**Hand-over after the visit: winch-type lifting suit, worn on the back**

The buyer is a specialist maker of farm equipment who sells through dealers. Growers' pickers load crates all day, and their arms and backs give out. They want a battery-powered suit, worn like a rucksack, that carries the crate on a hook at each hand and helps the wearer straighten up. It's a premium product, at 100 a year.

**Work**
- Lift 20 kg, shared by two hooks. For a 1.6 m wearer, crate hand holes go from 250 mm to 1,100 mm above the ground, within 5 s.
- Hand holes are 80 x 30 mm.
- The wearer stoops up to 80 degrees with the load on.
- Give at least 15 N m of help at each hip, from 20 degrees behind to 100 ahead. Walking must stay easy.
- 200 lifts a charge, from the 18 V, 3 Ah slide-on tool pack that dealers stock: 117 x 76 x 48 mm, slide rails 44 mm apart.

**Wearer**
- Suit mass 10 kg.
- No wider than 700 mm with the hooks stowed, to pass between rows of racks.
- Waists from 0.8 to 1.2 m. Hip width adjusts by 40 mm without tools.

**Safety**
- The wearer drives it without letting go of either hook. Letting go stops the load, and it stays up with a dead battery.
- One broken lifting line mustn't drop the crate.
- A hook caught on a fixed rack mustn't damage the suit.
- Moving limbs of the suit keep the finger gap of ISO 13854.

**Use and service**
- Outdoors, in rain, dust and sweat.
- Dealers change lifting lines and hand-control leads with hand tools, without opening the electronics.

**The maker**
A small machine works with two fitters. They have no laminating shop, and won't pay for injection moulds at this volume.

---

**What the brief loads**

Each hook carries 10 kg, or 98 N. Two cases size the suit:

- **Full lift.** Load and hand pieces pull about 200 N. On the drums' outer layer, at 18.25 mm radius, that is 3.65 N m. I allow 20% for friction in the sheaths, which makes 4.4 N m.
- **Snag.** One hook catches and the winch gives its peak of 9.4 N m. On the inner layer, at 16.75 mm, one wire then pulls 560 N, before the rotor's momentum is added.

**1. One winch on the back, not one at each hand**

A winch on each boom would let the hooks move separately. It would also need two motors, brakes and gear trains, and hang them far forward. Mass is the hardest target, so one winch drives both hooks, and they rise together. Its wires run in sheaths to the boom tips. The sheaths' thrust cancels the wires' pull along the booms, so each tip carries only the hanging load.

**2. Two wires to each hook, wound in two layers**

One 1.5 mm wire carries the load and a second is set slack as its backup, so there are four drums. The pulleys stand 1,579 mm above the ground. With 1,050 mm of travel the hooks go from about 180 to 1,230 mm.

The brief's 850 mm in a single layer needs eleven turns with two left on, and drums 20 mm wide: 80 mm for four. Two layers of six turns hold the full travel in 12.5 mm each, 50 mm in all. A spring comb keeps slack turns down on the core.

**3. The winch drive**

- Motor: 0.3 N m at 2,500 rpm.
- Gears: 72/17 x 68/17 = 16.9.
- Output: 0.3 x 16.9 x 0.96² = 4.7 N m, against 4.4 needed.
- Speed: 148 rpm x 110 mm a turn = 0.27 m/s, so 850 mm takes 3.1 s.
- Brake: spring-applied, 0.8 N m. The load puts 3.65 / 16.9 = 0.22 N m on it.

The drum shaft runs in two 6900 bearings. Their cradle opens 30 degrees downward, so the wires pull the bearings into metal and not into the clear cover. There is no slip clutch, so the structure has to bear the snag.

**4. Booms sized by a snag**

With the wearer standing, the wire hangs 372 mm out from the upright. A plain 30 x 1.5 mm tube has a section modulus of 912 mm³: 560 x 372 / 912 = 228 MPa, under the 275 MPa or so at which 6061-T6 yields. A 25 x 1.5 mm tube would reach 339 MPa. In a half stoop the lever to the upper clamp grows to about 500 mm, and a snag would then take a 30 x 1.5 mm tube to 560 x 500 / 912 = 307 MPa. The wall is therefore 2.5 mm, since 6061-T6 is only guaranteed to 240 MPa: 560 x 500 / 1,372 = 204 MPa, for 0.4 kg more on the pair. The upper clamp's pin hole cuts the modulus to about 1,200 mm³, so the tube may reach 233 MPa there. Carbon would be lighter, but the maker can't laminate. The tube is bent soft and then aged.

Milled clamps are pinned and bonded to each tube, 393 mm apart. Folded rails, a 3 mm winch plate and a 6 mm cross member in 7075 close the frame.

**5. Tips that let the wearer stoop**

As the wearer bends, the wire swings round the pulley and out of its plane. A hardened, polished 420 stainless fairlead meets it with flared cheeks and round bars. At a 90 degree stoop a plumb wire still clears the upper bar by about 0.5 mm. A printed nylon edge would be cut by the moving wire.

The sheave turns on two 6900 bearings, side by side on a sleeve over the axle. Its load wire runs 3 mm off centre, straight over one of them, which takes about 177 N when the wearer stands. At worst a snag draws the wire back to the fairlead's rear bar, half round the sheave: 2 x 560 = 1,120 N, under the bearing's static rating of 1,270 N. A 686 would bear well under half of that.

**6. Hips: one more gear stage**

The winch's two stages alone would give 4.7 N m. To reach 15 N m that way, the motor would need 0.96 N m. I keep a motor of the same rating and add a 14-tooth pinion on a sector of a 60-tooth wheel. The ratio is 72.6, and 0.3 x 72.6 x 0.96³ = 19.3 N m, 38.5 at peak.

- Both ends of the sector strike one 8 mm pin, at 30 degrees back and 120 forward.
- At peak the sector's teeth carry 38.5 / 0.045 = 856 N. The output shaft is held on both sides of the sector, in 6902 bearings.
- There is no hip brake, so the legs can drive the train backward in walking.

**7. Width without tools**

Each hip unit slides 25 mm in the cross member, and a star knob clamps it. Guides 68 mm apart in height take the drive's reaction, 38.5 / 0.068 = 566 N, shared by two. The cross member is anodised because the guides run on it. The hip base's foot is cut back to leave 25 mm beside the thigh arm at its rear stop.

**8. Weight on the hips, hooks in the hands**

An ABS stiffener in the waist belt takes the weight from the cross member round to the hips. Two cushions bear on the upper back.

The hook is 3 mm 5052, 64 mm wide, with a nose 17 mm high. In a snag it bends at 560 x 20.5 / 96 = 120 MPa. The grip plate behind it has a window and two holes level with the hook's screws. At 3 mm it would reach 560 x 23 / 55 = 234 MPa there, over the 195 MPa or so at which 5052-H32 yields. It is therefore 4 mm thick, which brings it to 560 x 24 / 97 = 139 MPa, under the 160 that the sheet is guaranteed to. A ball swivel keeps twist out of the wires. A magnetic holster on each boom stows the hand piece.

**9. Controls that fail to a stop**

- The right grip raises and the left lowers. Each switch has two contacts, so a broken core reads as released.
- Release or loss of supply closes the winch brake.
- The power key cuts the supply without the processor. There is no separate emergency button.
- Coiled cords unplug inside the grips and boom tubes. Their plugs pass the glands' threaded holes.
- The hip looms have a service loop between plate and cowl, so the leads don't limit the width slides.
- The controller case has a gasket and no vents. The hip looms leave forward through grommets in its plate, the other leads downward.

**Making 100 a year**

- **Laser and brake:** rails, plates, hook. Holes stay clear of the folds.
- **Milling:** gear cases, clamps, hip bases, cross member, wire stoppers. Most seats are cut in one set-up.
- **Turning and hobbing:** gears in case-hardened 16MnCr5. Winch and hips share two stages, so their wheels run in threes.
- **Nylon powder printing:** tip housings, grips, cowls, controller case. No moulds.
- **Investment casting:** the fairlead, for its curved slots.
- **Vacuum forming:** the back cover, with draft and a trimmed rim.
- **Cutting and sewing:** harness and foams.
- **Bought:** motors, bearings, seals, battery, sensors, switches, wires, swivels, buckles.

**Assembly and service**

1. Pin the motor pinions; press the compound gears.
2. Build the hip units and hang them in the cross member.
3. Bond clamps to tubes; fit tips; screw rails and booms to the cross member.
4. Build the winch and bolt it over the spring comb on its plate.
5. Fit the controller, looms and battery dock.
6. Fit the harness, wires and hand pieces, then back cover and battery.

To change a wire, the dealer takes off the back cover and the clear drum cover, and draws the new wire through a stepped hole in its drum. A stop is then swaged on at the hand end with a hand tool.

**Check against the brief**

| Target | Verdict |
|---|---|
| 20 kg | To be tested: 4.7 N m against 4.4, if sheath friction stays within 20% |
| 250 to 1,100 mm; 5 s | Met: 180 to 1,230 mm; 3.1 s at rated speed |
| Hand holes 80 x 30 | Met: 64 x 17 |
| Stoop 80 degrees | Met: clear to 90 |
| Hips 15 N m, 20 back to 100 ahead | Met: 19.3 N m, 30 to 120. Drag in walking to be tested |
| 200 lifts | To be tested: lifting and hips take 15 Wh of the pack's 54, before losses |
| Dealers' tool pack | Rails met, at 44 mm apart. Latch and contacts must still be measured on the dealers' pack |
| 10 kg | **Missed:** estimated at 11.9 kg. Aluminium booms and closed steel gear trains cost this, and I know no cheap way down to 10: would the buyer take that? |
| Width 700 mm | Met: about 620 at the tips, 584 at the hips set widest |
| Waist 0.8 to 1.2 m | To be tried on wearers |
| Hip width 40 mm | Met: 50 |
| Hands on the hooks | Met: each grip has its own switch |
| Release, dead battery | Brake holds 3.7 times the load; to be tested at 20 kg |
| Broken line | To be tested. The backup covers the wire, but the stopper that joins both wires, the strap and the swivel are single. The stopper is therefore milled from aluminium and not printed, and all three must hold more than a snag's 560 N in a pull test |
| Snag | Not shown. At 560 N the boom tube reaches 233 MPa against 240, the grip plate 139 against 160, and one sheave bearing takes 1,120 N against 1,270. The rotor's share must be worked out before release, and a slip clutch added if it breaks a limit. Check all three after a hard snag |
| ISO 13854 | Met at the thigh arm's rear stop, with 25 mm. **Missed** where the arm sweeps past the hip case, only 7 mm off, which needs a guard; other gaps to be checked |
| Rain, dust, sweat | To be tested. The motors sit behind open covers, so sealed ones must be specified first |
| Dealer service | Met for wires and coiled cords, which change with the controller shut. **Missed** for the leads in the boom tubes, which plug into its board: they need a connector outside the case |
| Premium price | Not costed |

The first fairlead castings should be sectioned at the middle of the arc, which may be spongy.

design.py (build123d, millimetres) builds the pieces and their assembly, and ends with product, the parts list, where each made piece names the folder of its shop programs. Its other words: bodies: what moves as one, the first standing still; joins: how the copies of a body hold; joints: a tree, each at 0 in the pose drawn; stops: copies that meet at the end of a range; couples: gears, screws, belts and cables; cables: drawn only; order: each copy with the way it comes from, and how far; show: about six seconds of the product at work; stands: false if it is held, hung or bolted down; mounted: what a wall, door or bench holds; yearly: how many are made in a year; spec: the ratings, loads, sizes and flows of such a product; drives: what moves each axis; tools: tool points with their payload. Part 1 of 5:

FILE: design.py
"""Winch-type lifting suit, worn on the back: one winch, two booms with hand hooks, two hip drives.
x is forward, y to the wearer's left, z up from the thigh belts' lower edge, which is worn 570 above the ground."""
import math
from bisect import bisect
from collections import namedtuple
from functools import cache
from itertools import accumulate

from build123d import *

RIGHT, LEFT = -1, 1
SIDES = (RIGHT, LEFT)
CUT = Mode.SUBTRACT
LEAD = 0.4  # lead-in of bores and shaft ends
PRESS, DOWEL_PRESS, K5 = 0.03, 0.02, 0.005  # interference of pressed wheels, of dowels, and of journals in their bearings
PITCH = {3: 0.5, 4: 0.7, 5: 0.8, 6: 1, 8: 1.25}
CLEAR = {3: 3.4, 4: 4.5, 5: 5.5}
SUNK = {4: 9.2, 5: 11.4}  # countersinks for ISO 10642
BEARINGS = {"688": (8, 16, 5), "698": (8, 19, 6), "6800": (10, 19, 5), "6900": (10, 22, 6), "6902": (15, 28, 7)}
SEATS = {name: across + 0.01 for name, (_, across, _) in BEARINGS.items()}  # H7: the standing rings slide in
HUB_BORE, END_FLOAT = BEARINGS["6902"][1] - 0.015, 0.25  # N7 for the bearing that locates the hip shaft; room behind the bearings in the lids

# ---- Frame
TUBE_D, TUBE_WALL, TUBE_Y, TUBE_FOOT = 30, 2.5, 110, 225
KNEE_Z, KNEE_R, BOOM_RISE, BOOM_SPLAY = 768, 130, 34, 30
BOOM_L, SHEAVE_RISE = 427, 3  # from the knee to the sheave, and from the tube's axis up to it
BAND_AT, BAND_L = 235, 20
LEAD_HOLE_Z, LEAD_HOLE_D = 498, 8  # the switch lead leaves the tube
DRAIN_D = 4  # in the plug at each tube's foot, for rain that gets in beside the switch lead
CLAMP_Z, CLAMP_L, CLAMP_D, CLAMP_PITCH, GLUE_GAP = (265, 658), 45, 35, 28, 0.1
CLAMP_PIN, GLUE_HOLE, GLUE_HOLE_Z = 4, 2, 12  # a pin sets each clamp's height and turn on the tube; glue is then injected beside it
BOLT_Y = 84  # the line of the frame's screws
FACE_X = 26.5  # the plates lie on the rails here
RAIL_T, RAIL_Z, RAIL_EDGE, RAIL_STEP_Y, RAIL_LIP = 1.5, (230, 704), 76, (91.5, 100), 1
RAIL_NUT_Z = (335, 375, 460, 505)  # for the cross member's head, the controller plate and the winch plate
PLATE_W = 182
WINCH_PLATE_T, WINCH_PLATE_Z = 3, (485, 698)
CONTROL_PLATE_T, CONTROL_PLATE_Z = 2, (349, 481)
CROSS_T, CROSS_W, CROSS_H, CROSS_TOP = 6, 280, 94, 347  # its head rises to CROSS_TOP, and carries the waist belt
SLIDE_TRAVEL, GUIDE_Y, GUIDE_Z, GUIDE_D, LINER_T, SLIDE_PLAY = 25, (12, 105), 34, 10, 1, 0.2
KNOB, KNOB_Y, KNOB_L, KNOB_LOOSE = 6, 38, 16, 180  # the star knob that clamps a width slide, and the degrees that free it

# ---- Boom tip: X along the boom, Z along the axle
HEAD_R, HEAD_W, HEAD_EDGE, FORK_W, FORK_R = 25.5, 25, 3.5, 16.6, 23.5
NECK_Y, NECK_BLEND, AXLE_DISH = (-15, 9.5), 8, (18.5, 14)
SLEEVE_D, SLEEVE_X, TUBE_END, TIP_BOLT_X, TIP_BOSS = 36, (-112, -37), -42, -99, (13, 3)
LUG_X, LUG_Z = (-48, -41), 4.5
WIRE_WINDOW = (113, 135)  # the wires enter the head between these angles; its lips are square to the rim
GUARD_ARC, GUARD_R, GUARD_TAIL = (-146, -6), (18, 29), (-27.7, -15, -22, -11.3)
FAIRLEAD_BARS, FAIRLEAD_W = (-129, 32), 15.6  # the slots end on round bars; a plumb wire stays clear of the upper one to a stoop of 90 degrees
WIRE_SLOT, FLARE, FLARE_R, RIB_NOSE = 2.2, 45, (6, 4.5), 0.6  # cheeks and rib flare alike, for a wire 35 degrees out of the sheave's plane
GLAND, GLAND_STEM, GLAND_L, GLAND_WALL, GLAND_NUT = 8, 6, 12, 3, (11, 2.8)  # M8 cable glands: in an insert at the tips, on a lock nut in the grips
CORD_PLUG, CORD_SOCKET, PLUG_TAIL = (5.5, 3.2, 4), (7.3, 4.5, 7), 1.6  # 3-way in-line connector, 1.25 pitch, whose plug passes an M8 thread: width, height, length
SHEAVE_R, SHEAVE_RIM, SHEAVE_W, GROOVE_Z, GROOVE_W = 20, 22.5, 12, 3, 3
SHEAVE_BORE = BEARINGS["6900"][1] - 0.04  # pressed into acetal
AXLE_SEAT, AXLE_HOLE = 11.5, 6.3  # floor of the recesses for the axle's screws; its hole in printed pieces
WIRE_D, SHEATH_D = 1.5, 5

# ---- Gears, shared by the winch and the hips: Z along the shafts, from the motor's face
Gear = namedtuple("Gear", "module teeth shift z0 z1")
PINION, FIRST_WHEEL = Gear(0.8, 17, 0, 7, 15), Gear(0.8, 72, 0, 7.5, 14.5)
FIRST_PINION, SECOND_WHEEL = Gear(1, 17, 0, 14.5, 24), Gear(1, 68, 0, 15.5, 23.5)
SECOND_PINION, SECTOR = Gear(1.5, 14, 0.3, 23.5, 33.4), Gear(1.5, 60, -0.3, 24.1, 32.6)
MESHES = ((PINION, FIRST_WHEEL), (FIRST_PINION, SECOND_WHEEL), (SECOND_PINION, SECTOR))
CENTRES = [a.module * (a.teeth + b.teeth) / 2 for a, b in MESHES]
RATIOS = [b.teeth / a.teeth for a, b in MESHES]
BACKLASH, WHEEL_BORE, MOTOR_SHAFT = 0.06, 12, 6
WHEEL_HOLES = {FIRST_WHEEL: (18, 13.5), SECOND_WHEEL: (21, 17.5), SECTOR: (28, 17.5)}  # circle radius, hole
WHEEL_WEB, WEB_FILLET, WEB_RADII = 3, 1, {FIRST_WHEEL: (9.8, 25), SECOND_WHEEL: (9.8, 30), SECTOR: (15, 40)}  # the web's thickness and fillet; where it meets hub and rim
FLOOR, LOW_SEAT, MID_SEAT, HIGH_SEAT, BOSS_D = 2.5, 1.5, 25, 34, 22  # floor of the cases; where the bearings stand
BOSS_TOP = LOW_SEAT + BEARINGS["688"][2]
MOTOR_PILOT, MOTOR_BOLTS = 22, 38
MOTOR_NM, MOTOR_PEAK, MOTOR_RPM, MESH_YIELD = 0.3, 0.6, 2500, 0.96
PINION_BLANK = [(11.5, FLOOR, PINION.z0), (PINION.module * (PINION.teeth + 2), PINION.z0, PINION.z1)]
PINION_BORE, CROSS_PIN, CROSS_PIN_Z = MOTOR_SHAFT + 0.01, (2, 10), 4.8  # the pin goes through hub and motor shaft
STUB_FLAT = 2.5  # the sensors have a 6 mm D bore
FIRST_SHAFT = [(8 + K5, LOW_SEAT, BOSS_TOP), (10, BOSS_TOP, FIRST_WHEEL.z0), (WHEEL_BORE + PRESS, FIRST_WHEEL.z0, FIRST_PINION.z0),
               (19, FIRST_PINION.z0, FIRST_PINION.z1), (10, FIRST_PINION.z1, MID_SEAT), (8 + K5, MID_SEAT, MID_SEAT + 5)]
SECOND_SHAFT = [(8 + K5, LOW_SEAT, BOSS_TOP), (10, BOSS_TOP, SECOND_WHEEL.z0), (WHEEL_BORE + PRESS, SECOND_WHEEL.z0, SECOND_PINION.z0),
                (24.9, SECOND_PINION.z0, SECOND_PINION.z1), (10, SECOND_PINION.z1, HIGH_SEAT), (8 + K5, HIGH_SEAT, HIGH_SEAT + BEARINGS["698"][2])]

# ---- Hip unit: X forward from the hip axis, Z outward from the case's inner face
HIP_X, HIP_Y, HIP_Z = 158, 204, 265
HIP_POSE, HIP_BACK, HIP_FORWARD = -6, -30, 120  # thigh arm, in degrees ahead of plumb
HIP_SECOND = (-CENTRES[2], 0)
HIP_FIRST = (HIP_SECOND[0] - CENTRES[1], 0)
HIP_MOTOR = (HIP_FIRST[0] - CENTRES[0], 0)
SPLIT, CEILING, LID_TOP, BAND_TOP = 18, HIGH_SEAT, 36, 44
CASE_EDGE, LID_EDGE, BAND_EDGE = 2.5, 3, 2
HIP_OUTLINE = [(52, 52, 52), (-133, 52, 8), (-155, 31, 6), (-171, 31, 8)]  # upper halves: x, y, corner radius
HIP_BAND = [(43, 7, 6), (14, 21, 20), (-50, 21, 5.5), (-56, 28, 3), (-167.5, 28, 6)]
HIP_ROOM = [(49.5, 49.5, 49.5), (-30, 49.5, 5.5), (-39, 39.5, 4), (-51, 39.5, 4), (-60, 49.5, 5.5), (-113, 49.5, 5.5), (-122, 35, 5), (-149, 35, 5.5), (-157, 14, 4), (-168, 12, 5.5)]
BAND_ROOM, BAND_CEILING = [(-79, 12, 3), (-24, 12, 2.7), (-24, 17.5, 2.7), (-54, 17.5, 3), (-60, 25, 5.5), (-149, 25, 5.5), (-154, 10, 8)], 41.5
HIP_WELLS = [[(47.5, 47.5, 47.5), (-29, 47.5, 5.5), (-38, 37.5, 5.5), (-52, 37.5, 5.5), (-61, 47.5, 5.5), (-78, 47.5, 5.5)],
             [(-110, 12, 7), (-97, 12, 5.2), (-97, 47.5, 5.2), (-111, 47.5, 5.5), (-121, 33.5, 6), (-148, 33.5, 5.5), (-155.8, 12.7, 5), (-166.5, 10.7, 5.5)]]
EDGE_NOTCHES, NOTCH = [(-56, -37), (-16, -6)], (2, 5.5)  # in the case's inner rim; depth and width
LID_SCREWS, LID_SEAT = [(-126, 41), (-126, -41)], 31
END_SCREWS = [(-162, 20), (-162, -20)]
INNER_SCREWS, INNER_SEAT = [(-45, 45), (-45, -45)], 5
BASE_SCREWS = [(x, way * y) for x, y in ((-87, 31), (-84, 20)) for way in (1, -1)]
HIP_DOWEL, STOP_PIN, STOP_D, STOP_Z = (-137, 40.5), (29, 0), 8, (4, 39)
LEAD_HOLES, LEAD_EXIT, LEAD_D = [(-107, 36.5), (-107, -36.5)], (-123, 0), 12  # where the lead duct enters the case and leaves the lid
DUCT_BORE, DUCT_COLLAR, DUCT_BEND, DUCT_Z = 9, (14, 1.2), 10, 23  # it passes the plugs of the thin leads, and crosses the gear room at this height
LEAD_GROOVE, LEAD_GROOVE_Y, LEAD_BAY = 2.8, 9, (-129, -96)  # under the white strip
LEAD_PLUG, PLUG_DEPTH, KEYPAD_TAIL = (2.8, 5), 3, (-22, -13.5)  # 1.0 pitch plugs of the thin leads: height and length, and how far they go in
ANGLE_PLUG_W, KEYPAD_PLUG_W, POT_HEADER = 5, 7, (-12, -10.5, 4)
HUB_SEAT, SEAL = 4.5, (17, 25, 3)
HUB_TOP = HUB_SEAT + BEARINGS["6902"][2]
ARM_T, ARM_Z, ARM_W, ARM_L, ARM_BOLT_R, ARM_BELT_AT = 5, -12, 58, 228, 14.5, (188, 216)
HIP_SHAFT = [(11.97, ARM_Z + 1, ARM_Z + ARM_T), (40, ARM_Z + ARM_T, -1), (SEAL[0], -1, HUB_SEAT), (15 + K5, HUB_SEAT, BAND_TOP - 0.5), (6, BAND_TOP - 0.5, 51)]
UPPER_TOP = HIGH_SEAT + BEARINGS["6902"][2]
CLIP_GROOVE = (14.3, UPPER_TOP, UPPER_TOP + 1.1)  # for a circlip DIN 471 15
KEY, KEY_Z, SECTOR_HUB, SECTOR_COLLAR = 5, (13, 31), 25, 18.5  # the collars touch the inner rings only
POT_SCREWS = [(19, 0), (-19, 0)]
STRIP_SCREWS, BOX_SCREWS, BOX_SEAT = [(-142, 0), (-73, 0)], [(-38, 0), (38, 0)], 52
BOX_WELL, WELL_TAPER = 7.4, 20  # the screws' wells run out through the box's ends, and their sides close in at this angle
STRIP_END, STRIP_H, STRIP_T = -164, 43, 4
BOX_FOOT, BOX_HEAD, BOX_EAVES, BOX_RIDGE, BOX_WALL, BOX_EDGE = (37, 28, 48.5), (31, 23.5, 40), 58, 63, 2, 1.5  # corner x, corner y, crown x
BASE_H, BASE_PAD, BASE_WEB, BASE_FOOT, BASE_RIB = 84, 9, 2.5, 6, 26  # height; thickness of slide, web and foot; width of the rib
BASE_BACK, BASE_KNEE = FACE_X + CROSS_T + LINER_T - HIP_X, -99.5
BASE_END, BASE_CRANK = 2 - HIP_Y, (-62, -35)
FINGER_GAP = 25  # between the base's foot and the thigh arm at its rear stop, as ISO 13854 asks
COWL_SCREWS, COWL_WALL, COWL_TOP = [(36, -27), (-36, -27)], 2, 46  # y, z
TIE_AT, TIE_HOLE, TIE_LIFT = (-113, -41), 4.8, 15  # the loom's tie on the cowl: x and z, its hole, and its height under the loom
TIE_TURN, TIE_ROLL = 20, 45  # it aims the loom at the cowl's notch, with the motor's lead lowest

# ---- Winch: X forward from the drum's axis, Y down, Z to the left from the motor's face
WINCH_AT = (-26, 42, 648)
WINCH_FOOT = FACE_X - WINCH_AT[0]
WINCH_LINES = (105, 50)  # directions from the output to the first shaft, and on to the motor
WINCH_FIRST = (CENTRES[1] * math.cos(math.radians(WINCH_LINES[0])), CENTRES[1] * math.sin(math.radians(WINCH_LINES[0])))
WINCH_MOTOR = (WINCH_FIRST[0] + CENTRES[0] * math.cos(math.radians(WINCH_LINES[1])), WINCH_FIRST[1] + CENTRES[0] * math.sin(math.radians(WINCH_LINES[1])))
WINCH_SPLIT, WINCH_TOP = 24.5, 32
WINCH_OUTLINE = [(40, 96, 10), (-8, 96, 20), (-45, 62, 25), (-45, 10, 20), (-36, -40, 34), (40, -40, 10)]
WINCH_FEET, FOOT_W = (-12, 68), 12
WINCH_SCREWS, WINCH_DOWELS = [(33, -32), (33, 89), (-39, 17), (-16, 80)], [(34, 34), (-3, 91)]
CRADLE_TILT = 30  # the cradle's opening is turned down, so that the wires pull the bearings into the metal
CRADLE_SCREWS, CRADLE_DOWELS = [(16, 14), (16, -14)], [(6, 21), (6, -21)]  # in the cradle's own axes
DRUM_CORE, DRUM_RIM, DRUM_W, DRUM_CHEEK, DRUM_SQUARE, END_SQUARE = 32, 44, 12.5, 1.5, 12, 7
WINDING_W = 6 * WIRE_D  # the groove is 0.5 wider, so that six turns of a wire at its largest still lie side by side
WOUND_D = DRUM_CORE + 2 * WIRE_D  # the wire lies in two layers of six turns; their mean stands for both
FULL_D = DRUM_CORE + 4 * WIRE_D
DRUM_Z = [-73.5 + k * DRUM_W for k in range(4)]
DRUM_SEATS = (DRUM_Z[0] - 6.5, DRUM_Z[-1] + DRUM_W + 0.5)
CRADLE_R, CRADLE_ROOM, CRADLE_END, CRADLE_FOOT = 26, 22.5, -84, (10, 40, 12)  # foot: thickness, width, screws from the middle
DRUM_SPAN = (DRUM_Z[0], DRUM_Z[-1] + DRUM_W)
CRADLE_WELL, SHELL_WELL = ((DRUM_SPAN[0] - more, DRUM_SPAN[1] + more) for more in (2.5, 1))
SHELL_SCREWS, SHELL_SEAT, SHELL_NIP = [(y, z) for z in (-79.5, -17.5) for y in (19, -19)], 6, 0.1
LEAF_T, LEAF_W, LEAF_FREE, LEAF_TIP = 0.5, 8, 10, (2.5, 4, 20)  # a finger presses 3 N on each winding: degrees of preload; its tip's start behind the axis, length and angle
LEAF_FOOT, LEAF_ROOT, LEAF_SCREW, LEAF_ROOM = 4, 46, (9, 12), (10, 4.5)  # Y of the foot's end; X of the fingers' roots; Y and half spacing of the screws; relief in cradle and cover
DRUM_SHAFT = [(10 + K5, DRUM_SEATS[0], DRUM_SEATS[0] + 6), (11.8, DRUM_SEATS[0] + 6, DRUM_Z[0]), (17.2, DRUM_Z[0], DRUM_SEATS[1] - 0.5),
              (11.8, DRUM_SEATS[1] - 0.5, DRUM_SEATS[1]), (10 + K5, DRUM_SEATS[1], -16.5), (9.5, -16.5, -8.7)]
WINCH_SHAFT = [(9.5, -8.3, -0.5), (10 + K5, -0.5, BOSS_TOP), (11.8, BOSS_TOP, SECOND_WHEEL.z0), (WHEEL_BORE + PRESS, SECOND_WHEEL.z0, SECOND_WHEEL.z1),
               (15, SECOND_WHEEL.z1, 24.2), (12.5, 24.2, MID_SEAT), (10 + K5, MID_SEAT, MID_SEAT + 5), (6, MID_SEAT + 5, 48)]
COUPLING = [(15, -16.3, -0.7)]
MOTOR_FEET = [(WINCH_MOTOR[1] + y, -60) for y in (18, -18)]
BRACKET_T, BRACKET_Z, BRACKET_SCREWS, ENCODER_SCREWS = 1, 39, [(-6, -31), (6, -31)], [(9, 0), (-9, 0)]
WIRE_X = WINCH_AT[0] + WOUND_D / 2
WIRE_Y = [WINCH_AT[1] + z + DRUM_W / 2 for z in DRUM_Z]
WIRE_TRAVEL, WIRE_RATE = 1050, math.pi * WOUND_D / 360
ANCHOR_TOP, ANCHOR_HEAD, ANCHOR_W, ANCHOR_SCREW_Z = 733.5, 7.5, 50, 690  # the sheath bracket
ANCHOR_WEB, ANCHOR_HOLES = (4, 10), [(712, -19), (712, 19)]
ADJUSTER_STEM, ADJUSTER_OUT, THIN_NUT = 20, 6, 2.5  # the lock nuts lie in turn above and below the bracket, which leaves room for a spanner

# ---- Controller, battery and back cover
BOARD, BOARD_R, BOARD_Z, BOARD_LIFT = (104, 110, 1.6), 2, 419, 5  # the drivers face the plate, which takes their heat; the sockets face the rear
BOARD_HOLES = [*((s * x, y) for x, y in ((46, 49), (24, -50), (36, -12)) for s in SIDES), (14.5, 14), (-18, 39)]
CASE_ROOM, CASE_FLANGE = [(72, 38, 4), (54, 38, 4), (54, 57.5, 3)], (75.5, 61.5, 2.5)  # a quarter of the room; half width, half height, thickness
CASE_WALL, CASE_TOP, CASE_LIFT, GASKET_T = 1.6, 38, 2, 3  # the case stands on studs, which sets the gasket's squeeze
CASE_SCREWS = [(x, y) for x in (-66, 66) for y in (-51, 51)]
OUTLET_W, OUTLET_H, OUTLET_Z, OUTLET_Y, LEAD_SEAL = 84, 12, 29.6, (-68.5, -57.5), (8, 2)  # a notch in the case's floor, open to its rim; the seal's thickness, and how far each half is squeezed
OUTLET_CHEEK, SADDLE_PLAY, SADDLE_SCREWS = 4, 0.2, [(-32, -65.2), (32, -65.2)]  # the saddle fills the notch from the plate up to the seal
SADDLE_STRIP = (2, 0.6)  # foam on each end of the saddle: its thickness, and how far the case squeezes it
OUTLET_LEADS = {"right switch": (-35, 4.4), "winch sensor": (-25, 4), "winch motor": (-15, 5), "minus": (-5, 3), "plus": (5, 3), "brake": (15, 3), "payout": (25, 3), "left switch": (35, 4.4)}  # y, diameter
SOCKETS = {"battery": (0, -50.5), "keypad": (-38, -50), "winch motor": (-5, 47), "winch sensor": (-28, 49), "brake": (12, 49), "payout": (31, 49),
           "right switch": (-47, 8), "left switch": (47, 8), "right motor": (-45, -30), "left motor": (45, -30), "right sensor": (-47, 26), "left sensor": (47, 26),
           "right angle": (-47, 39.5), "left angle": (47, 39.5)}
STAGE_L, DRIVER, HEAT_PAD = 22, (11, 15.9, 3.5), 2  # from a motor's socket to its driver; the driver's body; a soft pad, squeezed 0.5 between its slug and the plate
GROMMET_Y, GROMMET_Z, GROMMET_HOLE, GROMMET_LIPS = 62, 415, (16, 32), (1.5, 3)  # oval, so that the plugs pass
LOOM_D, GROMMET_SLEEVE, TIE_W, SLIT = 11.8, 12.8, 3.6, 0.1
LOOM_TAPE, LOOM_FALL = (39, 117, 344), 15  # its place on the left, and the loom's slope there
SLACK_TOP = [(41, 60, 414, 0.9, -0.4, -0.2), (52, 50, 406, 0.3, -0.7, -0.7)]  # the left loom's service loop turns inward from its grommet: points, and the way that it runs there
SLACK_FOOT = [(37, 37, 360, 0, 0.7, -0.8), (38, 76, 351, 0.1, 1, -0.1)]  # the loop's lower leg lies along the width slide, and moves with it
LOOM = {"motor": (-2.4, -2.4, 5), "sensor": (-1.6, 3.2, 4), "angle": (3.6, 2.2, 2.5), "keypad": (3.6, -1.4, 2.5)}  # in a grommet: outward, upward on the left side, diameter
BATTERY_Z, BATTERY_X, BATTERY_L, BATTERY_W, DOCK_SCREW_Y = 283, (-66, -29, -19), 117, 76, 20  # back, shoulder and face of the pack
BATTERY_SEAM = -37
COVER_ROWS = [(328, 52, 5), (331, 66, 26), (338, 80, 45), (356, 93, 59), (390, 102, 68), (447, 108, 72), (505, 119, 78), (560, 131, 90),
              (615, 132, 95), (652, 131, 93), (676, 124, 82), (694, 111, 60), (705, 94, 32), (710, 76, 5)]  # height, half width, depth
COVER_FULL, COVER_WALL, COVER_DRAFT = 2.8, 2, 4
COVER_TRIM, WING = 18, (548, 564, 635, 673)
COVER_SCREWS = [(410, 30, 58.5, 1.8), (532, 50, 72, 2.15)]  # height, from the middle, depth of the seat, and the sheet there

# ---- Hand piece: X forward, Y toward the crate, Z up from the top of the grip
GRIP_L, GRIP_BLOCK, GRIP_SIDE, HAND_T, HOOK_T, HOOK_W, HOOK_Z = 94, 22, 20, 4, 3, 64, -77  # HAND_T: the grip plate's thickness
EAR, EAR_W, EAR_ROOM = (0, GRIP_SIDE + HAND_T / 2, -9), 16, [(7, 6.5), (9, -22)]  # behind the ear, for the swivel's jaw and eye: depth from the ear's hole, and front end
SWITCH_ROOM = [(-8, -3, 3), (32, -3, 20), (42.5, -0.5, 4), (42.5, 14.5, 4), (13, 14.5, 2), (9, 12, 2), (-8, 12, 3)]  # it follows the skin, and leaves a wall of 2.5, or 1.5 at the fold of the grip plate
GRIP_PLUG = (17, 1)
HOOK_SCREWS, PLATE_SCREWS = [(-22, -44), (22, -44)], [(-19, 9), (19, 9)]
BUTTON, CORD_HOLE, GLAND_SEAT, EAR_HOLE = (34, 7, -5), (4, 6), -1.5, 7.5
STOPPER_D, STOPPER_L, STOPPER_PIN, STOPPER_SEAT, STOPPER_NUT, NIPPLE_SEAT = 21, 31, -25.5, -7, 4, -5
SLEEVE, BEAD, BEAD_Z = (5.4, 6), 4, -17.2  # the stop swaged on each wire; the pin in the strap's upper eye
STRAP_W, RING_D, RING_Z, RING_DROP = 20, 3, -104, 11
SWIVEL_JAW, SWIVEL_EYE, SWIVEL_D, SWIVEL_GAP, SWIVEL_BALL, SWIVEL_STEM = 17, 19, 12, 6, 8, 3.5  # from its ball to the pin, and to the eye's bar
SWIVEL_TILT, SWIVEL_PLAY, PIN_SLEEVE = 25, 0.5, 5  # the ball lies loose in its cage; the pin is drawn tight on a sleeve, which lies loose in the eyelet
PARK_AT, PARK_ROLL, PARK_SEAT = 176, 19, (24, -45)  # a grip astride its boom: along, rolled outward, the tube's place
PEG_R, PEG_W, PEG_END, PEG_PLAY, MAGNET = (39, 51), 16, -133, 0.4, (8, 3)  # the holster's peg curves about the ear, and ends at this angle
PARKED_LINE = (0.91, -0.35, 0.23)  # the way that the parked strap runs
FREE_WIRE = 140  # from the sheave to the stopper, wound in
COIL_R, CORD_D, COIL_PITCH = 6.8, 4.4, 6.6

# ---- Harness
WEB_T, WEB_W, PLY = 1.5, 25, 0.8  # PLY: from the middle of doubled webbing to the middle of each ply
TURN_R, TURN_FALL, WEB_BAR, BAR_WINDOW = 3, 30, 4.4, 10  # webbing round the bar of a buckle: its radius, and the angle at which it falls back on itself; the bar, and the window beside it
RETURN = WEB_T + 0.4  # from the middle of a threaded strap to the middle of its return; the frames pinch the two
LOCK_BARS, LOCK_TAB, CHEST_BAR, WAIST_BAR = 9.5, 23, 18, 21  # between a ladder lock's bars, and on to its tab's end; from a buckle's middle to its bars
PAD_T, PAD_W, PAD_Z, PAD_CORNER, PAD_TAPE = 5, 194, (513, 704), 12, 3.5
PAD_X = FACE_X + WINCH_PLATE_T
CUSHION, CUSHION_AT, CUSHION_EDGE, MESH_T = (80, 166, 41), (53, 613), 13, 1  # width, height, depth; from the middle, height
PAD_SCREWS = [(0, 666), (0, 555), (68, 521), (-68, 521)]
HANGER_AT, ANCHOR_T, ANCHOR_KNEE, ANCHOR_BAR, ANCHOR_HALF = (66, 683), 2, 697, (15, 21), (12, 18)  # the shoulder straps' anchors: screw, sheet, fold, bar from the fold, half widths
SHOULDER = [(140, -68, 748), (186, -74, 784), (234, -87, 785), (277, -99, 743), (296, -108, 673), (295, -112, 598), (272, -119, 538), (243, -124, 496)]
SHOULDER_ROLL, SHOULDER_W, SHOULDER_T, FOAM_T = (0, 9, 17, 24, 29, 35, 42), 52, 2, 8
BELT_Z, BELT_H, BELT_T, BELT_R, STIFFENER_T, BELT_FOAM, BINDING = 308, 104, 2, 41.5, 1.5, 6, (9, 0.5)
BELT = [(44.5, -74), (61, -119), (124.5, -159.5), (205.5, -159.5), (263, -106), (289.5, -48), (289.5, -14)]  # the right half, from the back
BELT_END, ADJUSTER_ON = 0.17, 0.41  # shares of the second flat from the front, where the padding ends, and of the third, where the strap turns in its adjuster
TAIL_END, TAIL_FACING = (233, -152, 330), (0.75, -0.66, 0)
BELT_SCREWS, BELT_PLATE, CLAMP_T = [(y, z) for y in (-28, 28) for z in (321, 339)], (-42, 42, 313, CROSS_TOP), 2
WAIST_WEB_Z, WAIST_WEB_W = 295, 50
WAIST_TAIL, TAIL_HANG = 52, [(0, 256), (14, 148)]  # from the adjuster's bar to where the spare length folds down; how far out it hangs, at each height
THIGH_T, THIGH_H, THIGH_R, TAPE_T, TAPE_W, TAPE_Z = 2, 125, [45, 60, 60, 55, 28, 90, 60, 35], 1, 80, -194
THIGH = [(5, 156, -203), (62, 156, -195), (110, 118, -178), (114, 52, -168), (68, -1, -160), (-56, -1, -198), (-60, 66, -207), (-48, 122, -207.5), (-12, 160, -205)]  # forward, inward, up


# ======================================================================== Shapes used by many pieces
def outline(corners):
    """A face from corners (x, y) or (x, y, radius)."""
    points, runs = [Vector(*c[:2]) for c in corners], []
    for k, p in enumerate(points):
        r = corners[k][2] if len(corners[k]) > 2 else 0
        a, b = (points[k - 1] - p).normalized(), (points[(k + 1) % len(points)] - p).normalized()
        half = math.radians(a.get_angle(b)) / 2
        runs.append([p + a * r / math.tan(half), p + (a + b).normalized() * (r / math.sin(half) - r), p + b * r / math.tan(half)] if r else [p])
    edges = []
    for run, after in zip(runs, runs[1:] + runs[:1]):
        edges += [Edge.make_three_point_arc(*run)] if len(run) > 1 else []
        edges += [Edge.make_line(run[-1], after[0])] if (run[-1] - after[0]).length > 1e-6 else []
    face = Face(Wire(edges))
    return face if face.normal_at().Z > 0 else -face


def both_halves(upper):
    return [*upper, *((x, -y, *r) for x, y, *r in upper[::-1])]


def patch(x0, x1, y0, y1, r=0):
    return outline([(x0, y0, r), (x1, y0, r), (x1, y1, r), (x0, y1, r)])


def disc(d, at=(0, 0)):
    return Pos(*at) * Face(Wire.make_circle(d / 2))


def polar(r, angle, at=(0, 0)):
    return (at[0] + r * math.cos(math.radians(angle)), at[1] + r * math.sin(math.radians(angle)))


def hexagon(flats):
    return outline([polar(flats / math.sqrt(3), a) for a in range(0, 360, 60)])


def square_of(r, at=(0, 0), start=45):
    return [polar(r, start + 90 * k, at) for k in range(4)]


ALONG_X = Plane.YZ  # sketched in y and z
ALONG_Y = Plane.ZX  # sketched in z and x


def slab(face, z0, z1, mode=Mode.ADD, on=Plane.XY):
    """Extrudes a sketch from z0 to z1 over the plane."""
    extrude(on.location * Pos(0, 0, min(z0, z1)) * face, abs(z1 - z0), dir=on.z_dir, mode=mode)


def spun(profile, at=((0, 0),), mode=Mode.ADD, on=Plane.XY):
    """Revolves a profile of (radius, height) at each place."""
    solid = Solid.revolve(Plane.XZ.location * outline(profile), 360, Axis.Z)
    add([on.location * Pos(*p) * solid for p in at], mode=mode)


def rod(d, z0, z1, at=((0, 0),), mode=Mode.ADD, on=Plane.XY):
    spun([(0, z0), (d / 2, z0), (d / 2, z1), (0, z1)], at, mode, on)


def hole(d, mouth, end, at=((0, 0),), on=Plane.XY, lead=0):
    """A round hole from its mouth to its end, with a lead-in or countersink of 45 degrees."""
    start = [(d / 2 + lead, mouth), (d / 2, mouth + math.copysign(lead, end - mouth))] if lead else [(d / 2, mouth)]
    spun([(0, mouth), *start, (d / 2, end), (0, end)], at, CUT, on)


def tapped(size, mouth, end, at, on=Plane.XY):
    """A blind thread, and the tap drill's hole two pitches beyond it."""
    hole(size, mouth, end, at, on)
    hole(size - PITCH[size], end, end + math.copysign(2 * PITCH[size], end - mouth), at, on)


def sunk(size, mouth, end, at, on=Plane.XY):
    hole(CLEAR[size], mouth, end, at, on, (SUNK[size] - CLEAR[size]) / 2)


def seat(bearing, mouth, floor, at):
    """A seat for a bearing, relieved under the inner ring."""
    d = SEATS[bearing]
    hole(d, mouth, floor, [at], lead=LEAD)
    hole(d - 3, floor, floor + math.copysign(0.5, floor - mouth), [at])


def stepped(steps, bore=0, lead=LEAD):
    """The profile of a turned piece from its steps (diameter, from, to), with a lead-in at each free end of a long step."""
    profile = []
    for k, (d, z0, z1) in enumerate(steps):
        low = lead if z1 - z0 > 2 and (k == 0 or d - steps[k - 1][0] > 2 * lead) else 0
        high = lead if z1 - z0 > 2 and (k == len(steps) - 1 or d - steps[k + 1][0] > 2 * lead) else 0
        profile += [(d / 2 - low, z0), (d / 2, z0 + low)] if low else [(d / 2, z0)]
        profile += [(d / 2, z1 - high), (d / 2 - high, z1)] if high else [(d / 2, z1)]
    z0, z1, r = steps[0][1], steps[-1][2], bore / 2
    return profile + ([(r + lead, z1), (r, z1 - lead), (r, z0 + lead), (r + lead, z0)] if bore else [(0, z1), (0, z0)])


def tip_d(gear):
    return gear.module * (gear.teeth + 2 + 2 * gear.shift)


@cache
def tooth_gaps(gear):
    """The ring outside the involute teeth, 20 degrees; a tooth points along X."""
    m, z, pressure = gear.module, gear.teeth, math.radians(20)
    base, tip = m * z / 2 * math.cos(pressure), tip_d(gear) / 2 + 0.05
    root, involute = tip_d(gear) / 2 - 2.25 * m, lambda a: math.tan(a) - a
    thick = (math.pi / 2 + 2 * gear.shift * math.tan(pressure) - BACKLASH / m) / z + involute(pressure)
    half = lambda r: math.degrees(thick - involute(math.acos(min(base / r, 1))))
    low, edges = max(root, base), []
    radii = (low, (2 * low + tip) / 3, tip)
    for k in range(z):
        a, b = 360 * k / z, 360 * (k + 1) / z
        edges += [Edge.make_three_point_arc(*(polar(r, a + way * half(r)) for r in radii)) for way in (-1, 1)]
        edges += [Edge.make_line(polar(root, a + way * half(low)), polar(low, a + way * half(low))) for way in (-1, 1) if low > root]
        edges += [Edge.make_line(polar(tip, a - half(tip)), polar(tip, a + half(tip))), Edge.make_line(polar(root, a + half(low)), polar(root, b - half(low)))]
    return Face(Wire.make_circle(tip + 1), [Wire.combine(edges)[0]])


def meshed(angle, driver, follower, line):
    """How far the follower is turned when the driver is turned by angle; line runs from the driver to it."""
    return line + 180 + 180 / follower.teeth - (angle - line) * driver.teeth / follower.teeth


Strip = namedtuple("Strip", "points normals widths thick radii")
Fold = namedtuple("Fold", "start end axis angle centre before after side radius")


def strip(points, facing, width, thick, radius):
    """Sheet or webbing along points in its middle. facing: the way that all folds lie, or the way that each flat looks."""
    points = [Vector(p) for p in points]
    ways = [(b - a).normalized() for a, b in zip(points, points[1:])]
    normals = [Vector(f) - d * d.dot(Vector(f)) for d, f in zip(ways, facing)] if isinstance(facing, list) else [d.cross(Vector(facing)) for d in ways]
    return Strip(points, [n.normalized() for n in normals], width if isinstance(width, list) else [width] * len(points), thick,
                 radius if isinstance(radius, list) else [radius] * (len(points) - 2))


def folds(s):
    found = []
    for k, r in enumerate(s.radii):
        (a, p, b), n0, n1 = s.points[k:k + 3], s.normals[k], s.normals[k + 1]
        d0, d1, axis, angle = (p - a).normalized(), (b - p).normalized(), n0.cross(n1).normalized(), n0.get_angle(n1)
        way = math.copysign(1, axis.cross(n0).dot(d0))
        e0, e1, reach = axis.cross(n0) * way, axis.cross(n1) * way, r * math.tan(math.radians(angle) / 2)
        side = math.copysign(1, e1.dot(n0))
        found.append(Fold(p - d0 * reach / d0.dot(e0), p + d1 * reach / d1.dot(e1), axis, angle, p - e0 * reach + n0 * r * side, e0, e1, side, r))
    return found


def layer(s, lift):
    """The points and radii of a strip that lies on another, lift from its middle."""
    pairs = zip([s.normals[0], *s.normals], [*s.normals, s.normals[-1]])
    return [p + (a + b) * lift / (1 + a.dot(b)) for p, (a, b) in zip(s.points, pairs)], [f.radius - f.side * lift for f in folds(s)]


def folded(s):
    """The solid of a strip of one width whose folds all lie square across it."""
    way = (s.points[1] - s.points[0]).normalized()
    plane = Plane(s.points[0], way, s.normals[0].cross(way))
    rims = []
    for lift in (s.thick / 2, -s.thick / 2):
        points, radii = layer(s, lift)
        rims.append([(*tuple(plane.to_local_coords(p))[:2], r) for p, r in zip(points, [0, *radii, 0])])
    return Solid.extrude(plane.location * Pos(0, 0, -s.widths[0] / 2) * outline(rims[0] + rims[1][::-1]), plane.z_dir * s.widths[0])


def draped(s):
    """The solid of a strip whose folds lie at any slant."""
    ways = [(b - a).normalized() for a, b in zip(s.points, s.points[1:])]
    cross = lambda p, half, n: [p + half * i + n * (j * s.thick / 2) for i, j in ((-1, -1), (1, -1), (1, 1), (-1, 1))]
    end = lambda k: cross(s.points[k], s.normals[k].cross(ways[k]) * s.widths[k] / 2, s.normals[k])
    bends = []
    for k, f in enumerate(folds(s)):
        hand, rows = math.copysign(s.widths[k + 1] / 2, f.axis.dot(s.normals[k].cross(ways[k]))), []
        for t in (i / 8 for i in range(9)):
            n = s.normals[k].rotate(Axis((0, 0, 0), f.axis), f.angle * t)
            along = f.axis.dot(f.start * (1 - t) + f.end * t - f.centre)
            rows.append(cross(f.centre - n * f.side * f.radius + f.axis * along, f.axis * hand * ((1 - t) / ways[k].dot(f.before) + t / ways[k + 1].dot(f.after)), n))
        bends.append(rows)
    faces = [Face(Wire.make_polygon(end(k))) for k in (0, -1)]
    for a, b in zip([end(0), *(rows[-1] for rows in bends)], [*(rows[0] for rows in bends), end(-1)]):
        faces += [Face(Wire.make_polygon([a[i - 1], a[i], b[i], b[i - 1]])) for i in range(4) if (a[i] - b[i]).length > 1e-4]
    for rows in bends:
        rails = [Edge.make_spline([row[i] for row in rows], parameters=list(range(9))) for i in range(4)]
        faces += [Face.make_surface_from_curves(rails[i - 1], rails[i]) for i in range(4)]
    return Solid(Shell(faces)).fix()


def eye(centre, way, across, r, reach):
    """The four corners of webbing that turns round a bar at radius r and is doubled from reach along way."""
    lean = math.asin(r / math.hypot(reach, PLY)) - math.atan2(PLY, reach)
    wide = r * math.tan(math.pi / 4 + lean / 2)
    return [Vector(centre) + Vector(way) * a + Vector(across) * b for a, b in ((reach, -PLY), (-r, -wide), (-r, wide), (reach, PLY))]


def lying_on(s, lift, width, thick, first=0, last=None, shares=(0, 1), rise=0):
    """A strip that follows the flats first to last of another, from and to shares of these two."""
    points, radii = layer(s, lift)
    last = len(points) - 2 if last is None else last
    run = [between(*points[first:first + 2], shares[0]), *points[first + 1:last + 1], between(*points[last:last + 2], shares[1])]
    return strip([p + Vector(0, 0, rise) for p in run], s.normals[first:last + 1], width, thick, radii[first:last])


def doubled(s, first, share):
    """Webbing that turns round a bar at the strip's end, and comes back on itself as far as a share of the flat first."""
    way, out, half = (s.points[-2] - s.points[-1]).normalized(), s.normals[-1], math.radians(180 + TURN_FALL) / 4
    inward = lambda angle: out * math.cos(angle) + way * math.sin(angle)
    low, high = (s.points[-1] + (out - inward(k * half) / math.cos(half)) * TURN_R for k in (1, 3))
    landing = high + (way / math.tan(math.radians(TURN_FALL)) - out) * ((high - s.points[-1]).dot(out) - RETURN)
    points, radii = layer(s, RETURN)
    return strip([*s.points[:-1], low, high, landing, *points[-2:first:-1], between(*points[first:first + 2], share)],
                 [*s.normals, inward(2 * half), inward(4 * half), *(-n for n in s.normals[first:][::-1])], s.widths[0], s.thick, [*s.radii, *[TURN_R] * 3, *radii[first:][::-1]])


def backward(s):
    return Strip(s.points[::-1], s.normals[::-1], s.widths[::-1], s.thick, s.radii[::-1])


def carried_on(s, points, facings, radii):
    return strip([*s.points, *points], [*s.normals, *facings], s.widths[0], s.thick, [*s.radii, *radii])


def between(a, b, share):
    return Vector(a) + (Vector(b) - Vector(a)) * share


def mirrored(piece):
    with BuildPart() as part:
        add(piece)
        mirror(about=Plane.XZ, mode=Mode.REPLACE)
    return part.part


def piece_of(solid):
    with BuildPart() as part:
        add(solid)
    return part.part


# ======================================================================== Frame
KNEE_TURN = 90 - BOOM_RISE
KNEE_REACH = KNEE_R * math.tan(math.radians(KNEE_TURN / 2))
UPRIGHT_L = KNEE_Z - KNEE_REACH - TUBE_FOOT
BOOM_STRAIGHT = BOOM_L + TUBE_END - KNEE_REACH


@cache
def make_boom_tube():
    way = Vector(math.cos(math.radians(BOOM_RISE)), 0, math.sin(math.radians(BOOM_RISE)))
    knee = Vector(0, 0, KNEE_Z - TUBE_FOOT)
    with BuildPart() as part:
        with BuildLine():
            Line((0, 0, 0), (0, 0, UPRIGHT_L))
            TangentArc((0, 0, UPRIGHT_L), knee + way * KNEE_REACH, tangent=(0, 0, 1))
            Line(knee + way * KNEE_REACH, knee + way * (BOOM_L + TUBE_END))
        with BuildSketch():
            Circle(TUBE_D / 2)
            Circle(TUBE_D / 2 - TUBE_WALL, mode=CUT)
        sweep()
        hole(CLEAR[4], -TUBE_D, TUBE_D, on=Plane(knee + way * (BOOM_L + TIP_BOLT_X), z_dir=way.cross(Vector(0, 1, 0))))
        hole(LEAD_HOLE_D, -TUBE_D, 0, [(0, LEAD_HOLE_Z - TUBE_FOOT)], ALONG_X)
        hole(CLAMP_PIN + 0.1, -TUBE_D, 0, [(0, z - TUBE_FOOT) for z in CLAMP_Z], ALONG_X)
    return part.part


CLAMP_FACE, CLAMP_BOLT = FACE_X - RAIL_T, TUBE_Y - BOLT_Y
CLAMP_BACK = Plane((0, 0, 0), (0, 0, 1), (*polar(1, 180 - BOOM_SPLAY), 0))  # Z toward the back of the splayed tube


@cache
def make_tube_clamp():
    """Pinned and bonded round the tube; its lug points along Y, to the middle of the back."""
    r = CLAMP_D / 2
    with BuildPart() as part:
        slab(outline([(-r, -r, r), (r, -r, r), (r, 3, r), (15, 11, 8), (15, 19.5, 7.2), (CLAMP_FACE, 19.5, 2), (CLAMP_FACE, 32, 1), (11, 32, 3), (5, r, 7.2), (-r, r, r)]), -CLAMP_L / 2, CLAMP_L / 2)
        hole(TUBE_D + 2 * GLUE_GAP, CLAMP_L / 2, -CLAMP_L / 2, lead=LEAD)
        tapped(5, CLAMP_FACE, CLAMP_FACE - 11, [(CLAMP_BOLT, z) for z in (-CLAMP_PITCH / 2, CLAMP_PITCH / 2)], ALONG_X)
        hole(CLAMP_PIN - DOWEL_PRESS, CLAMP_D, 0, on=CLAMP_BACK)
        hole(GLUE_HOLE, CLAMP_D, 0, [(GLUE_HOLE_Z, 0), (-GLUE_HOLE_Z, 0)], CLAMP_BACK)
    return part.part


CLAMP_BOLT_Z = [z + way * CLAMP_PITCH / 2 for z in CLAMP_Z for way in (-1, 1)]
RAIL_MID, RAIL_WEB = sum(RAIL_Z) / 2, CLAMP_D / 2 + RAIL_T / 2 + 0.1


def rail_strip(side):
    path = [(FACE_X - RAIL_T / 2, RAIL_EDGE), (FACE_X - RAIL_T / 2, RAIL_STEP_Y[0]), (RAIL_WEB, RAIL_STEP_Y[1]), (RAIL_WEB, TUBE_Y + RAIL_WEB), (RAIL_LIP, TUBE_Y + RAIL_WEB)]
    return strip([(x, side * y, RAIL_MID) for x, y in path], (0, 0, side), RAIL_Z[1] - RAIL_Z[0], RAIL_T, [1.5 * RAIL_T, 1.5 * RAIL_T, 13])


@cache
def make_right_rail():
    with BuildPart() as part:
        add(folded(rail_strip(RIGHT)))
        hole(CLEAR[5], FACE_X, CLAMP_FACE, [(-BOLT_Y, z) for z in CLAMP_BOLT_Z], ALONG_X)
        hole(6.4, FACE_X, CLAMP_FACE, [(-BOLT_Y, z) for z in RAIL_NUT_Z], ALONG_X)
    return part.part


def make_left_rail():
    return mirrored(make_right_rail())


def on_plate(y, z):
    """Where a point of the winch, given by its Y and Z, lies on its plate."""
    return (WINCH_AT[1] + z, WINCH_AT[2] - y)


WINCH_BOLTS = [*(on_plate(y, WINCH_SPLIT / 2) for y in WINCH_FEET), *(on_plate(way * CRADLE_FOOT[2], CRADLE_END + CRADLE_FOOT[0] / 2) for way in (-1, 1)),
               *(on_plate(*p) for p in MOTOR_FEET)]
LEAF_Z = sum(DRUM_SPAN) / 2
LEAF_BOLTS = [on_plate(LEAF_SCREW[0], LEAF_Z + way * LEAF_SCREW[1]) for way in (-1, 1)]
ANCHOR_Y = sum(WIRE_Y) / 4

ANCHOR_BOLTS = [(ANCHOR_Y + y, ANCHOR_SCREW_Z) for y in (-16, 16)]
POST_AT = [(s * COVER_SCREWS[1][1], COVER_SCREWS[1][0]) for s in SIDES]
HANGER_BOLTS = [(s * HANGER_AT[0], HANGER_AT[1]) for s in SIDES]
UPPER_BOLTS = [(s * BOLT_Y, z) for s in SIDES for z in CLAMP_BOLT_Z[2:]]
WINCH_PLATE_BOLTS = [(s * BOLT_Y, RAIL_NUT_Z[3]) for s in SIDES]
CONTROL_PLATE_BOLTS = [(s * BOLT_Y, z) for s in SIDES for z in RAIL_NUT_Z[1:3]]
CROSS_HEAD_BOLTS = [(s * BOLT_Y, RAIL_NUT_Z[0]) for s in SIDES]
CROSS_BOLTS = [(s * BOLT_Y, z) for s in SIDES for z in CLAMP_BOLT_Z[:2]]


@cache
def make_winch_plate():
    """Sketched in y and z, as are the other plates."""
    with BuildPart() as part:
        slab(patch(-PLATE_W / 2, PLATE_W / 2, *WINCH_PLATE_Z, 4), 0, WINCH_PLATE_T)
        for window in ((-72, -46, 550, 655), (22, 42, 607, 655), (-24, 42, 607, 624), (12, 42, 548, 600), (48, 72, 596, 644), (-38, 38, 522, 540)):
            slab(patch(*window, 6), 0, WINCH_PLATE_T, CUT)
        hole(3, 0, WINCH_PLATE_T, LEAF_BOLTS)
        hole(CLEAR[5], 0, WINCH_PLATE_T, UPPER_BOLTS + WINCH_PLATE_BOLTS)
        hole(CLEAR[4], 0, WINCH_PLATE_T, WINCH_BOLTS + ANCHOR_BOLTS + POST_AT)
        hole(5.4, 0, WINCH_PLATE_T, PAD_SCREWS + HANGER_BOLTS)
    return part.part


STANDOFFS, CASE_STUDS = ([(x, BOARD_Z + y) for x, y in points] for points in (BOARD_HOLES, CASE_SCREWS))
SADDLE_BOLTS = [(x, BOARD_Z + y) for x, y in SADDLE_SCREWS]
GROMMETS = [(s * GROMMET_Y, GROMMET_Z) for s in SIDES]


def oval(more=0):
    """The hole for a loom's grommet."""
    w, h = (size / 2 + more for size in GROMMET_HOLE)
    return patch(-w, w, -h, h, w)


@cache
def make_controller_plate():
    with BuildPart() as part:
        slab(patch(-PLATE_W / 2, PLATE_W / 2, *CONTROL_PLATE_Z, 4), 0, CONTROL_PLATE_T)
        hole(CLEAR[5], 0, CONTROL_PLATE_T, CONTROL_PLATE_BOLTS)
        hole(CLEAR[3], 0, CONTROL_PLATE_T, SADDLE_BOLTS)
        hole(4.2, 0, CONTROL_PLATE_T, STANDOFFS + CASE_STUDS)
        for p in GROMMETS:
            slab(Pos(*p) * oval(), 0, CONTROL_PLATE_T, CUT)
    return part.part


DOCK_BOLTS = [(s * DOCK_SCREW_Y, HIP_Z) for s in SIDES]
SLOT_W, SLOT_END = GUIDE_D + SLIDE_PLAY, GUIDE_D / 2 + 0.1
SLOTS = [patch(s * (y0 - SLOT_END), s * (y1 + SLIDE_TRAVEL + SLOT_END), HIP_Z + z - SLOT_W / 2, HIP_Z + z + SLOT_W / 2, SLOT_W / 2)
         for s in SIDES for z, last in ((GUIDE_Z, GUIDE_Y[0]), (-GUIDE_Z, KNOB_Y)) for y0, y1 in ((GUIDE_Y[0], last), (GUIDE_Y[1], GUIDE_Y[1]))]
CROSS_WINDOWS = [*(patch(a, b, HIP_Z - 22, HIP_Z + 22, 8) for a, b in ((-72, -30), (-10, 10), (30, 72))), *(patch(s * 42, s * 74, HIP_Z + CROSS_H / 2, CROSS_TOP - 10, 8) for s in SIDES)]


@cache
def make_cross_member():
    """Carries the hip drives and the waist belt, and is screwed to each rail three times."""
    # The slots' ends stop the width slides
    end, top, head = CROSS_W / 2, CROSS_H / 2, CROSS_TOP - HIP_Z
    left = [(end, -top, 10), (end, -15, 4), (end - 30, -15, 8), (end - 30, 15, 8), (end, 15, 4), (end, top, 10), (PLATE_W / 2, top, 8), (PLATE_W / 2, head, 4)]
    with BuildPart() as part:
        slab(Pos(0, HIP_Z) * outline([*left, *((-y, z, r) for y, z, r in left[::-1])]), 0, CROSS_T)
        for opening in SLOTS + CROSS_WINDOWS:
            slab(opening, 0, CROSS_T, CUT)
        sunk(5, CROSS_T, 0, CROSS_BOLTS + DOCK_BOLTS)
        hole(CLEAR[5], 0, CROSS_T, CROSS_HEAD_BOLTS)
        hole(5, 0, CROSS_T, BELT_SCREWS)
    return part.part


@cache
def make_tube_plug():
    r = TUBE_D / 2 - TUBE_WALL - GLUE_GAP
    with BuildPart() as part:
        spun([(0, -3), (TUBE_D / 2 - 0.2, -3, 2), (TUBE_D / 2 - 0.2, 0), (r, 0), (r, 11), (r - 1, 12), (r - 2, 12), (r - 2, 0), (0, 0)])
        hole(DRAIN_D, -3, 0)
    return part.part


@cache
def make_boom_band():
    """A collar above the place where the hand piece is parked."""
    with BuildPart() as part:
        spun(stepped([(TUBE_D + 3.4, 0, BAND_L)], TUBE_D + 2 * GLUE_GAP))
    return part.part


# ======================================================================== Boom tips
def fan(r, a0, a1):
    """A sector of a circle."""
    return Face(Wire([Edge.make_line((0, 0), polar(r, a0)), Edge.make_three_point_arc(*(polar(r, a) for a in (a0, (a0 + a1) / 2, a1))), Edge.make_line(polar(r, a1), (0, 0))]))


GUARD_WAY = sum(GUARD_ARC) / 2
SLEEVE_AXIS = [(-SHEAVE_RISE, 0)]
NUT_SEAT = -SHEAVE_RISE - SLEEVE_D / 2 - TIP_BOSS[1]
FERRULES = [(SHEAVE_R, way * LUG_Z) for way in (1, -1)]
CORD_OUTLET = Plane((-35.6, -21.7, 0), z_dir=(*polar(1, -105), 0))  # the gland's seat
FAIRLEAD_WAY, FAIRLEAD_IN = sum(FAIRLEAD_BARS) / 2, FORK_R + 0.2
BAR_R, BAR_D = (GUARD_R[1] + FAIRLEAD_IN) / 2, GUARD_R[1] - FORK_R
BAR_HALF = math.degrees(math.asin((BAR_D / 2 + GLUE_GAP) / BAR_R))  # the angle that half a bar takes up, with its play


@cache
def make_tip_housing():
    x0, x1, y0, y1 = GUARD_TAIL
    head = (disc(2 * HEAD_R) + patch(SLEEVE_X[1] - 3, 0, *NECK_Y)).face()
    with BuildPart() as part:
        slab(head.fillet_2d(NECK_BLEND, [v for v in head.vertices() if SLEEVE_X[1] < v.X < 0]), -HEAD_W / 2, HEAD_W / 2)
        fillet([e for e in part.edges().filter_by(Plane.XY) if e.center().X > SLEEVE_X[1]], HEAD_EDGE)
        spun(stepped([(SLEEVE_D, *SLEEVE_X)], lead=1.5), SLEEVE_AXIS, on=ALONG_X)
        slab(patch(6, SHEAVE_R + 5, -LUG_Z - 5, LUG_Z + 5, 4), *LUG_X, on=ALONG_X)
        rod(TIP_BOSS[0], NUT_SEAT, NUT_SEAT + 2 * TIP_BOSS[1], [(0, TIP_BOLT_X)], on=ALONG_Y)
        rod(14, -10, 0, on=CORD_OUTLET)
        hole(15, 0, 5, on=CORD_OUTLET)
        hole(TUBE_D + 0.3, SLEEVE_X[0], TUBE_END, SLEEVE_AXIS, ALONG_X, 0.6)
        hole(CLEAR[4], NUT_SEAT, 0, [(0, TIP_BOLT_X)], ALONG_Y)
        sunk(4, SLEEVE_D / 2 - SHEAVE_RISE, 0, [(0, TIP_BOLT_X)], ALONG_Y)
        hole(SHEATH_D + 2 * GLUE_GAP, *LUG_X, FERRULES, ALONG_X)
        slab(patch(TUBE_END - 4, x0 - 2, -14, 7, 3), -4.5, 4.5, CUT)  # the cord turns down to its gland here
        hole(GLAND + 1, 0, -10, on=CORD_OUTLET)
        slab(disc(2 * FORK_R), -FORK_W / 2, FORK_W / 2, CUT)
        slab(Rot(0, 0, GUARD_WAY) * patch(0, 40, -FORK_R + 0.6, FORK_R - 0.6), -FORK_W / 2, FORK_W / 2, CUT)
        slab(fan(40, GUARD_WAY, FAIRLEAD_BARS[1] + BAR_HALF + 1), -FORK_W / 2, FORK_W / 2, CUT)
        slab(fan(GUARD_R[1] + 6, *GUARD_ARC) - disc(2 * GUARD_R[0]), -HEAD_W, HEAD_W, CUT)
        slab(patch(x0 - 0.2, x1, y0 - 5, y1 + 0.2) - disc(2 * GUARD_R[0]), -HEAD_W, HEAD_W, CUT)
        slab(fan(HEAD_R + 2, *WIRE_WINDOW), -LUG_Z - 1, LUG_Z + 1, CUT)
        for way in (1, -1):
            spun([(0, way * HEAD_W / 2), (AXLE_DISH[0] / 2, way * HEAD_W / 2), (AXLE_DISH[1] / 2, way * AXLE_SEAT), (0, way * AXLE_SEAT)], mode=CUT)
        hole(AXLE_HOLE, -HEAD_W, HEAD_W)
    return part.part


@cache
def make_wire_guard():
    """Closes the fork in front and holds the fairlead; its two ears lie beside the sheave, and the axle passes through them."""
    arc, ear, half = (GUARD_ARC[0] + 0.6, GUARD_ARC[1] - 0.6), FORK_W / 2 - 0.2, FAIRLEAD_W / 2 + GLUE_GAP
    x0, x1, y0, y1 = GUARD_TAIL
    with BuildPart() as part:
        spun([(GUARD_R[0] + 0.2, -HEAD_W / 2), (GUARD_R[1], -HEAD_W / 2, 4), (GUARD_R[1], HEAD_W / 2, 4), (GUARD_R[0] + 0.2, HEAD_W / 2)])
        rod(2 * GUARD_R[0] + 2, -ear, ear)
        slab(fan(40, *arc) + disc(16), -HEAD_W, HEAD_W, Mode.INTERSECT)
        slab(outline([(y1, -HEAD_W / 2), (y1, HEAD_W / 2), (y0, HEAD_W / 2, 4), (y0, -HEAD_W / 2, 4)]), x0, x1, on=ALONG_X)
        hole(2 * FORK_R, -SHEAVE_W / 2 - 0.6, SHEAVE_W / 2 + 0.6)
        slab(fan(40, FAIRLEAD_BARS[0] - BAR_HALF, 0) - disc(2 * FORK_R), -half, half, CUT)
        for way in (1, -1):
            rod(8.2, way * (SHEAVE_W / 2 + 0.1), way * ear)
        hole(AXLE_HOLE, -HEAD_W, HEAD_W)
    return part.part


@cache
def make_fairlead():
    """Hardened and polished, and round wherever a wire can touch it: two cheeks and a rib between two bars. X points along FAIRLEAD_WAY."""
    half, out, edge, slope = FAIRLEAD_BARS[1] - FAIRLEAD_WAY, GUARD_R[1], FAIRLEAD_W / 2, math.tan(math.radians(FLARE))
    wall, rib = GROOVE_Z + WIRE_SLOT / 2, GROOVE_Z - WIRE_SLOT / 2
    nose = out + RIB_NOSE * (1 / math.sin(math.radians(FLARE)) - 1) - 0.1
    cheek = [(FAIRLEAD_IN, wall, 0), (BAR_R + 0.3, wall, FLARE_R[0]), (out, wall + (out - BAR_R - 0.3) * slope, 1), (out, edge, 0), (FAIRLEAD_IN, edge, 0)]
    sections = [cheek, [(r, -z, corner) for r, z, corner in cheek], [(nose, 0, RIB_NOSE), *both_halves([(nose - rib / slope, rib, FLARE_R[1]), (FAIRLEAD_IN, rib, 0)])]]
    with BuildPart() as part:
        for section in sections:
            revolve(Rot(0, 0, -half) * Plane.XZ.location * outline(section), Axis.Z, 2 * half)
        rod(BAR_D, -edge, edge, [polar(BAR_R, a) for a in (-half, half)])
    return part.part


GROOVE_R = SHEAVE_R - WIRE_D / 2


@cache
def make_sheave():
    with BuildPart() as part:
        spun(stepped([(2 * SHEAVE_RIM, -SHEAVE_W / 2, SHEAVE_W / 2)], SHEAVE_BORE))
        for way in (1, -1):
            z0, z1 = way * GROOVE_Z - GROOVE_W / 2, way * GROOVE_Z + GROOVE_W / 2
            spun([(GROOVE_R, z0, GROOVE_W / 2), (SHEAVE_RIM + 1, z0), (SHEAVE_RIM + 1, z1), (GROOVE_R, z1, GROOVE_W / 2)], mode=CUT)
    return part.part


AXLE, AXLE_THREAD = [(5.99, -AXLE_SEAT, AXLE_SEAT)], 7.5


@cache
def make_sheave_sleeve():
    """Carries both bearings on the axle, which is thinner than their bore."""
    with BuildPart() as part:
        spun(stepped([(BEARINGS["6900"][0] + K5, -SHEAVE_W / 2, SHEAVE_W / 2)], AXLE[0][0] + 0.03))
    return part.part


@cache
def make_sheave_axle():
    with BuildPart() as part:
        spun(stepped(AXLE))
        for way in (1, -1):
            tapped(4, way * AXLE_SEAT, way * (AXLE_SEAT - AXLE_THREAD), [(0, 0)])
    return part.part


@cache
def make_sheath_bracket():
    """Takes the thrust of the four sheaths. Sketched in x and z."""
    x0, z0, (back, front) = WIRE_X - 6, ANCHOR_TOP - ANCHOR_HEAD, ANCHOR_WEB
    with BuildPart() as part:
        slab(outline([(FACE_X, 683), (FACE_X, 698, 1), (front, 702, 7.5), (front, ANCHOR_TOP, 2), (x0, ANCHOR_TOP, 1), (x0, z0, 1), (back, z0, 7.5), (back, 694, 6), (14, 683, 3)]),
             -ANCHOR_W / 2, ANCHOR_W / 2)
        hole(5, ANCHOR_TOP, z0 - 0.01, [(ANCHOR_Y - y, WIRE_X) for y in WIRE_Y], ALONG_Y)
        hole(3, front, back, ANCHOR_HOLES, ALONG_X)
        tapped(4, FACE_X, FACE_X - 9, [(z, ANCHOR_Y - y) for y, z in ANCHOR_BOLTS], ALONG_X)
    return part.part
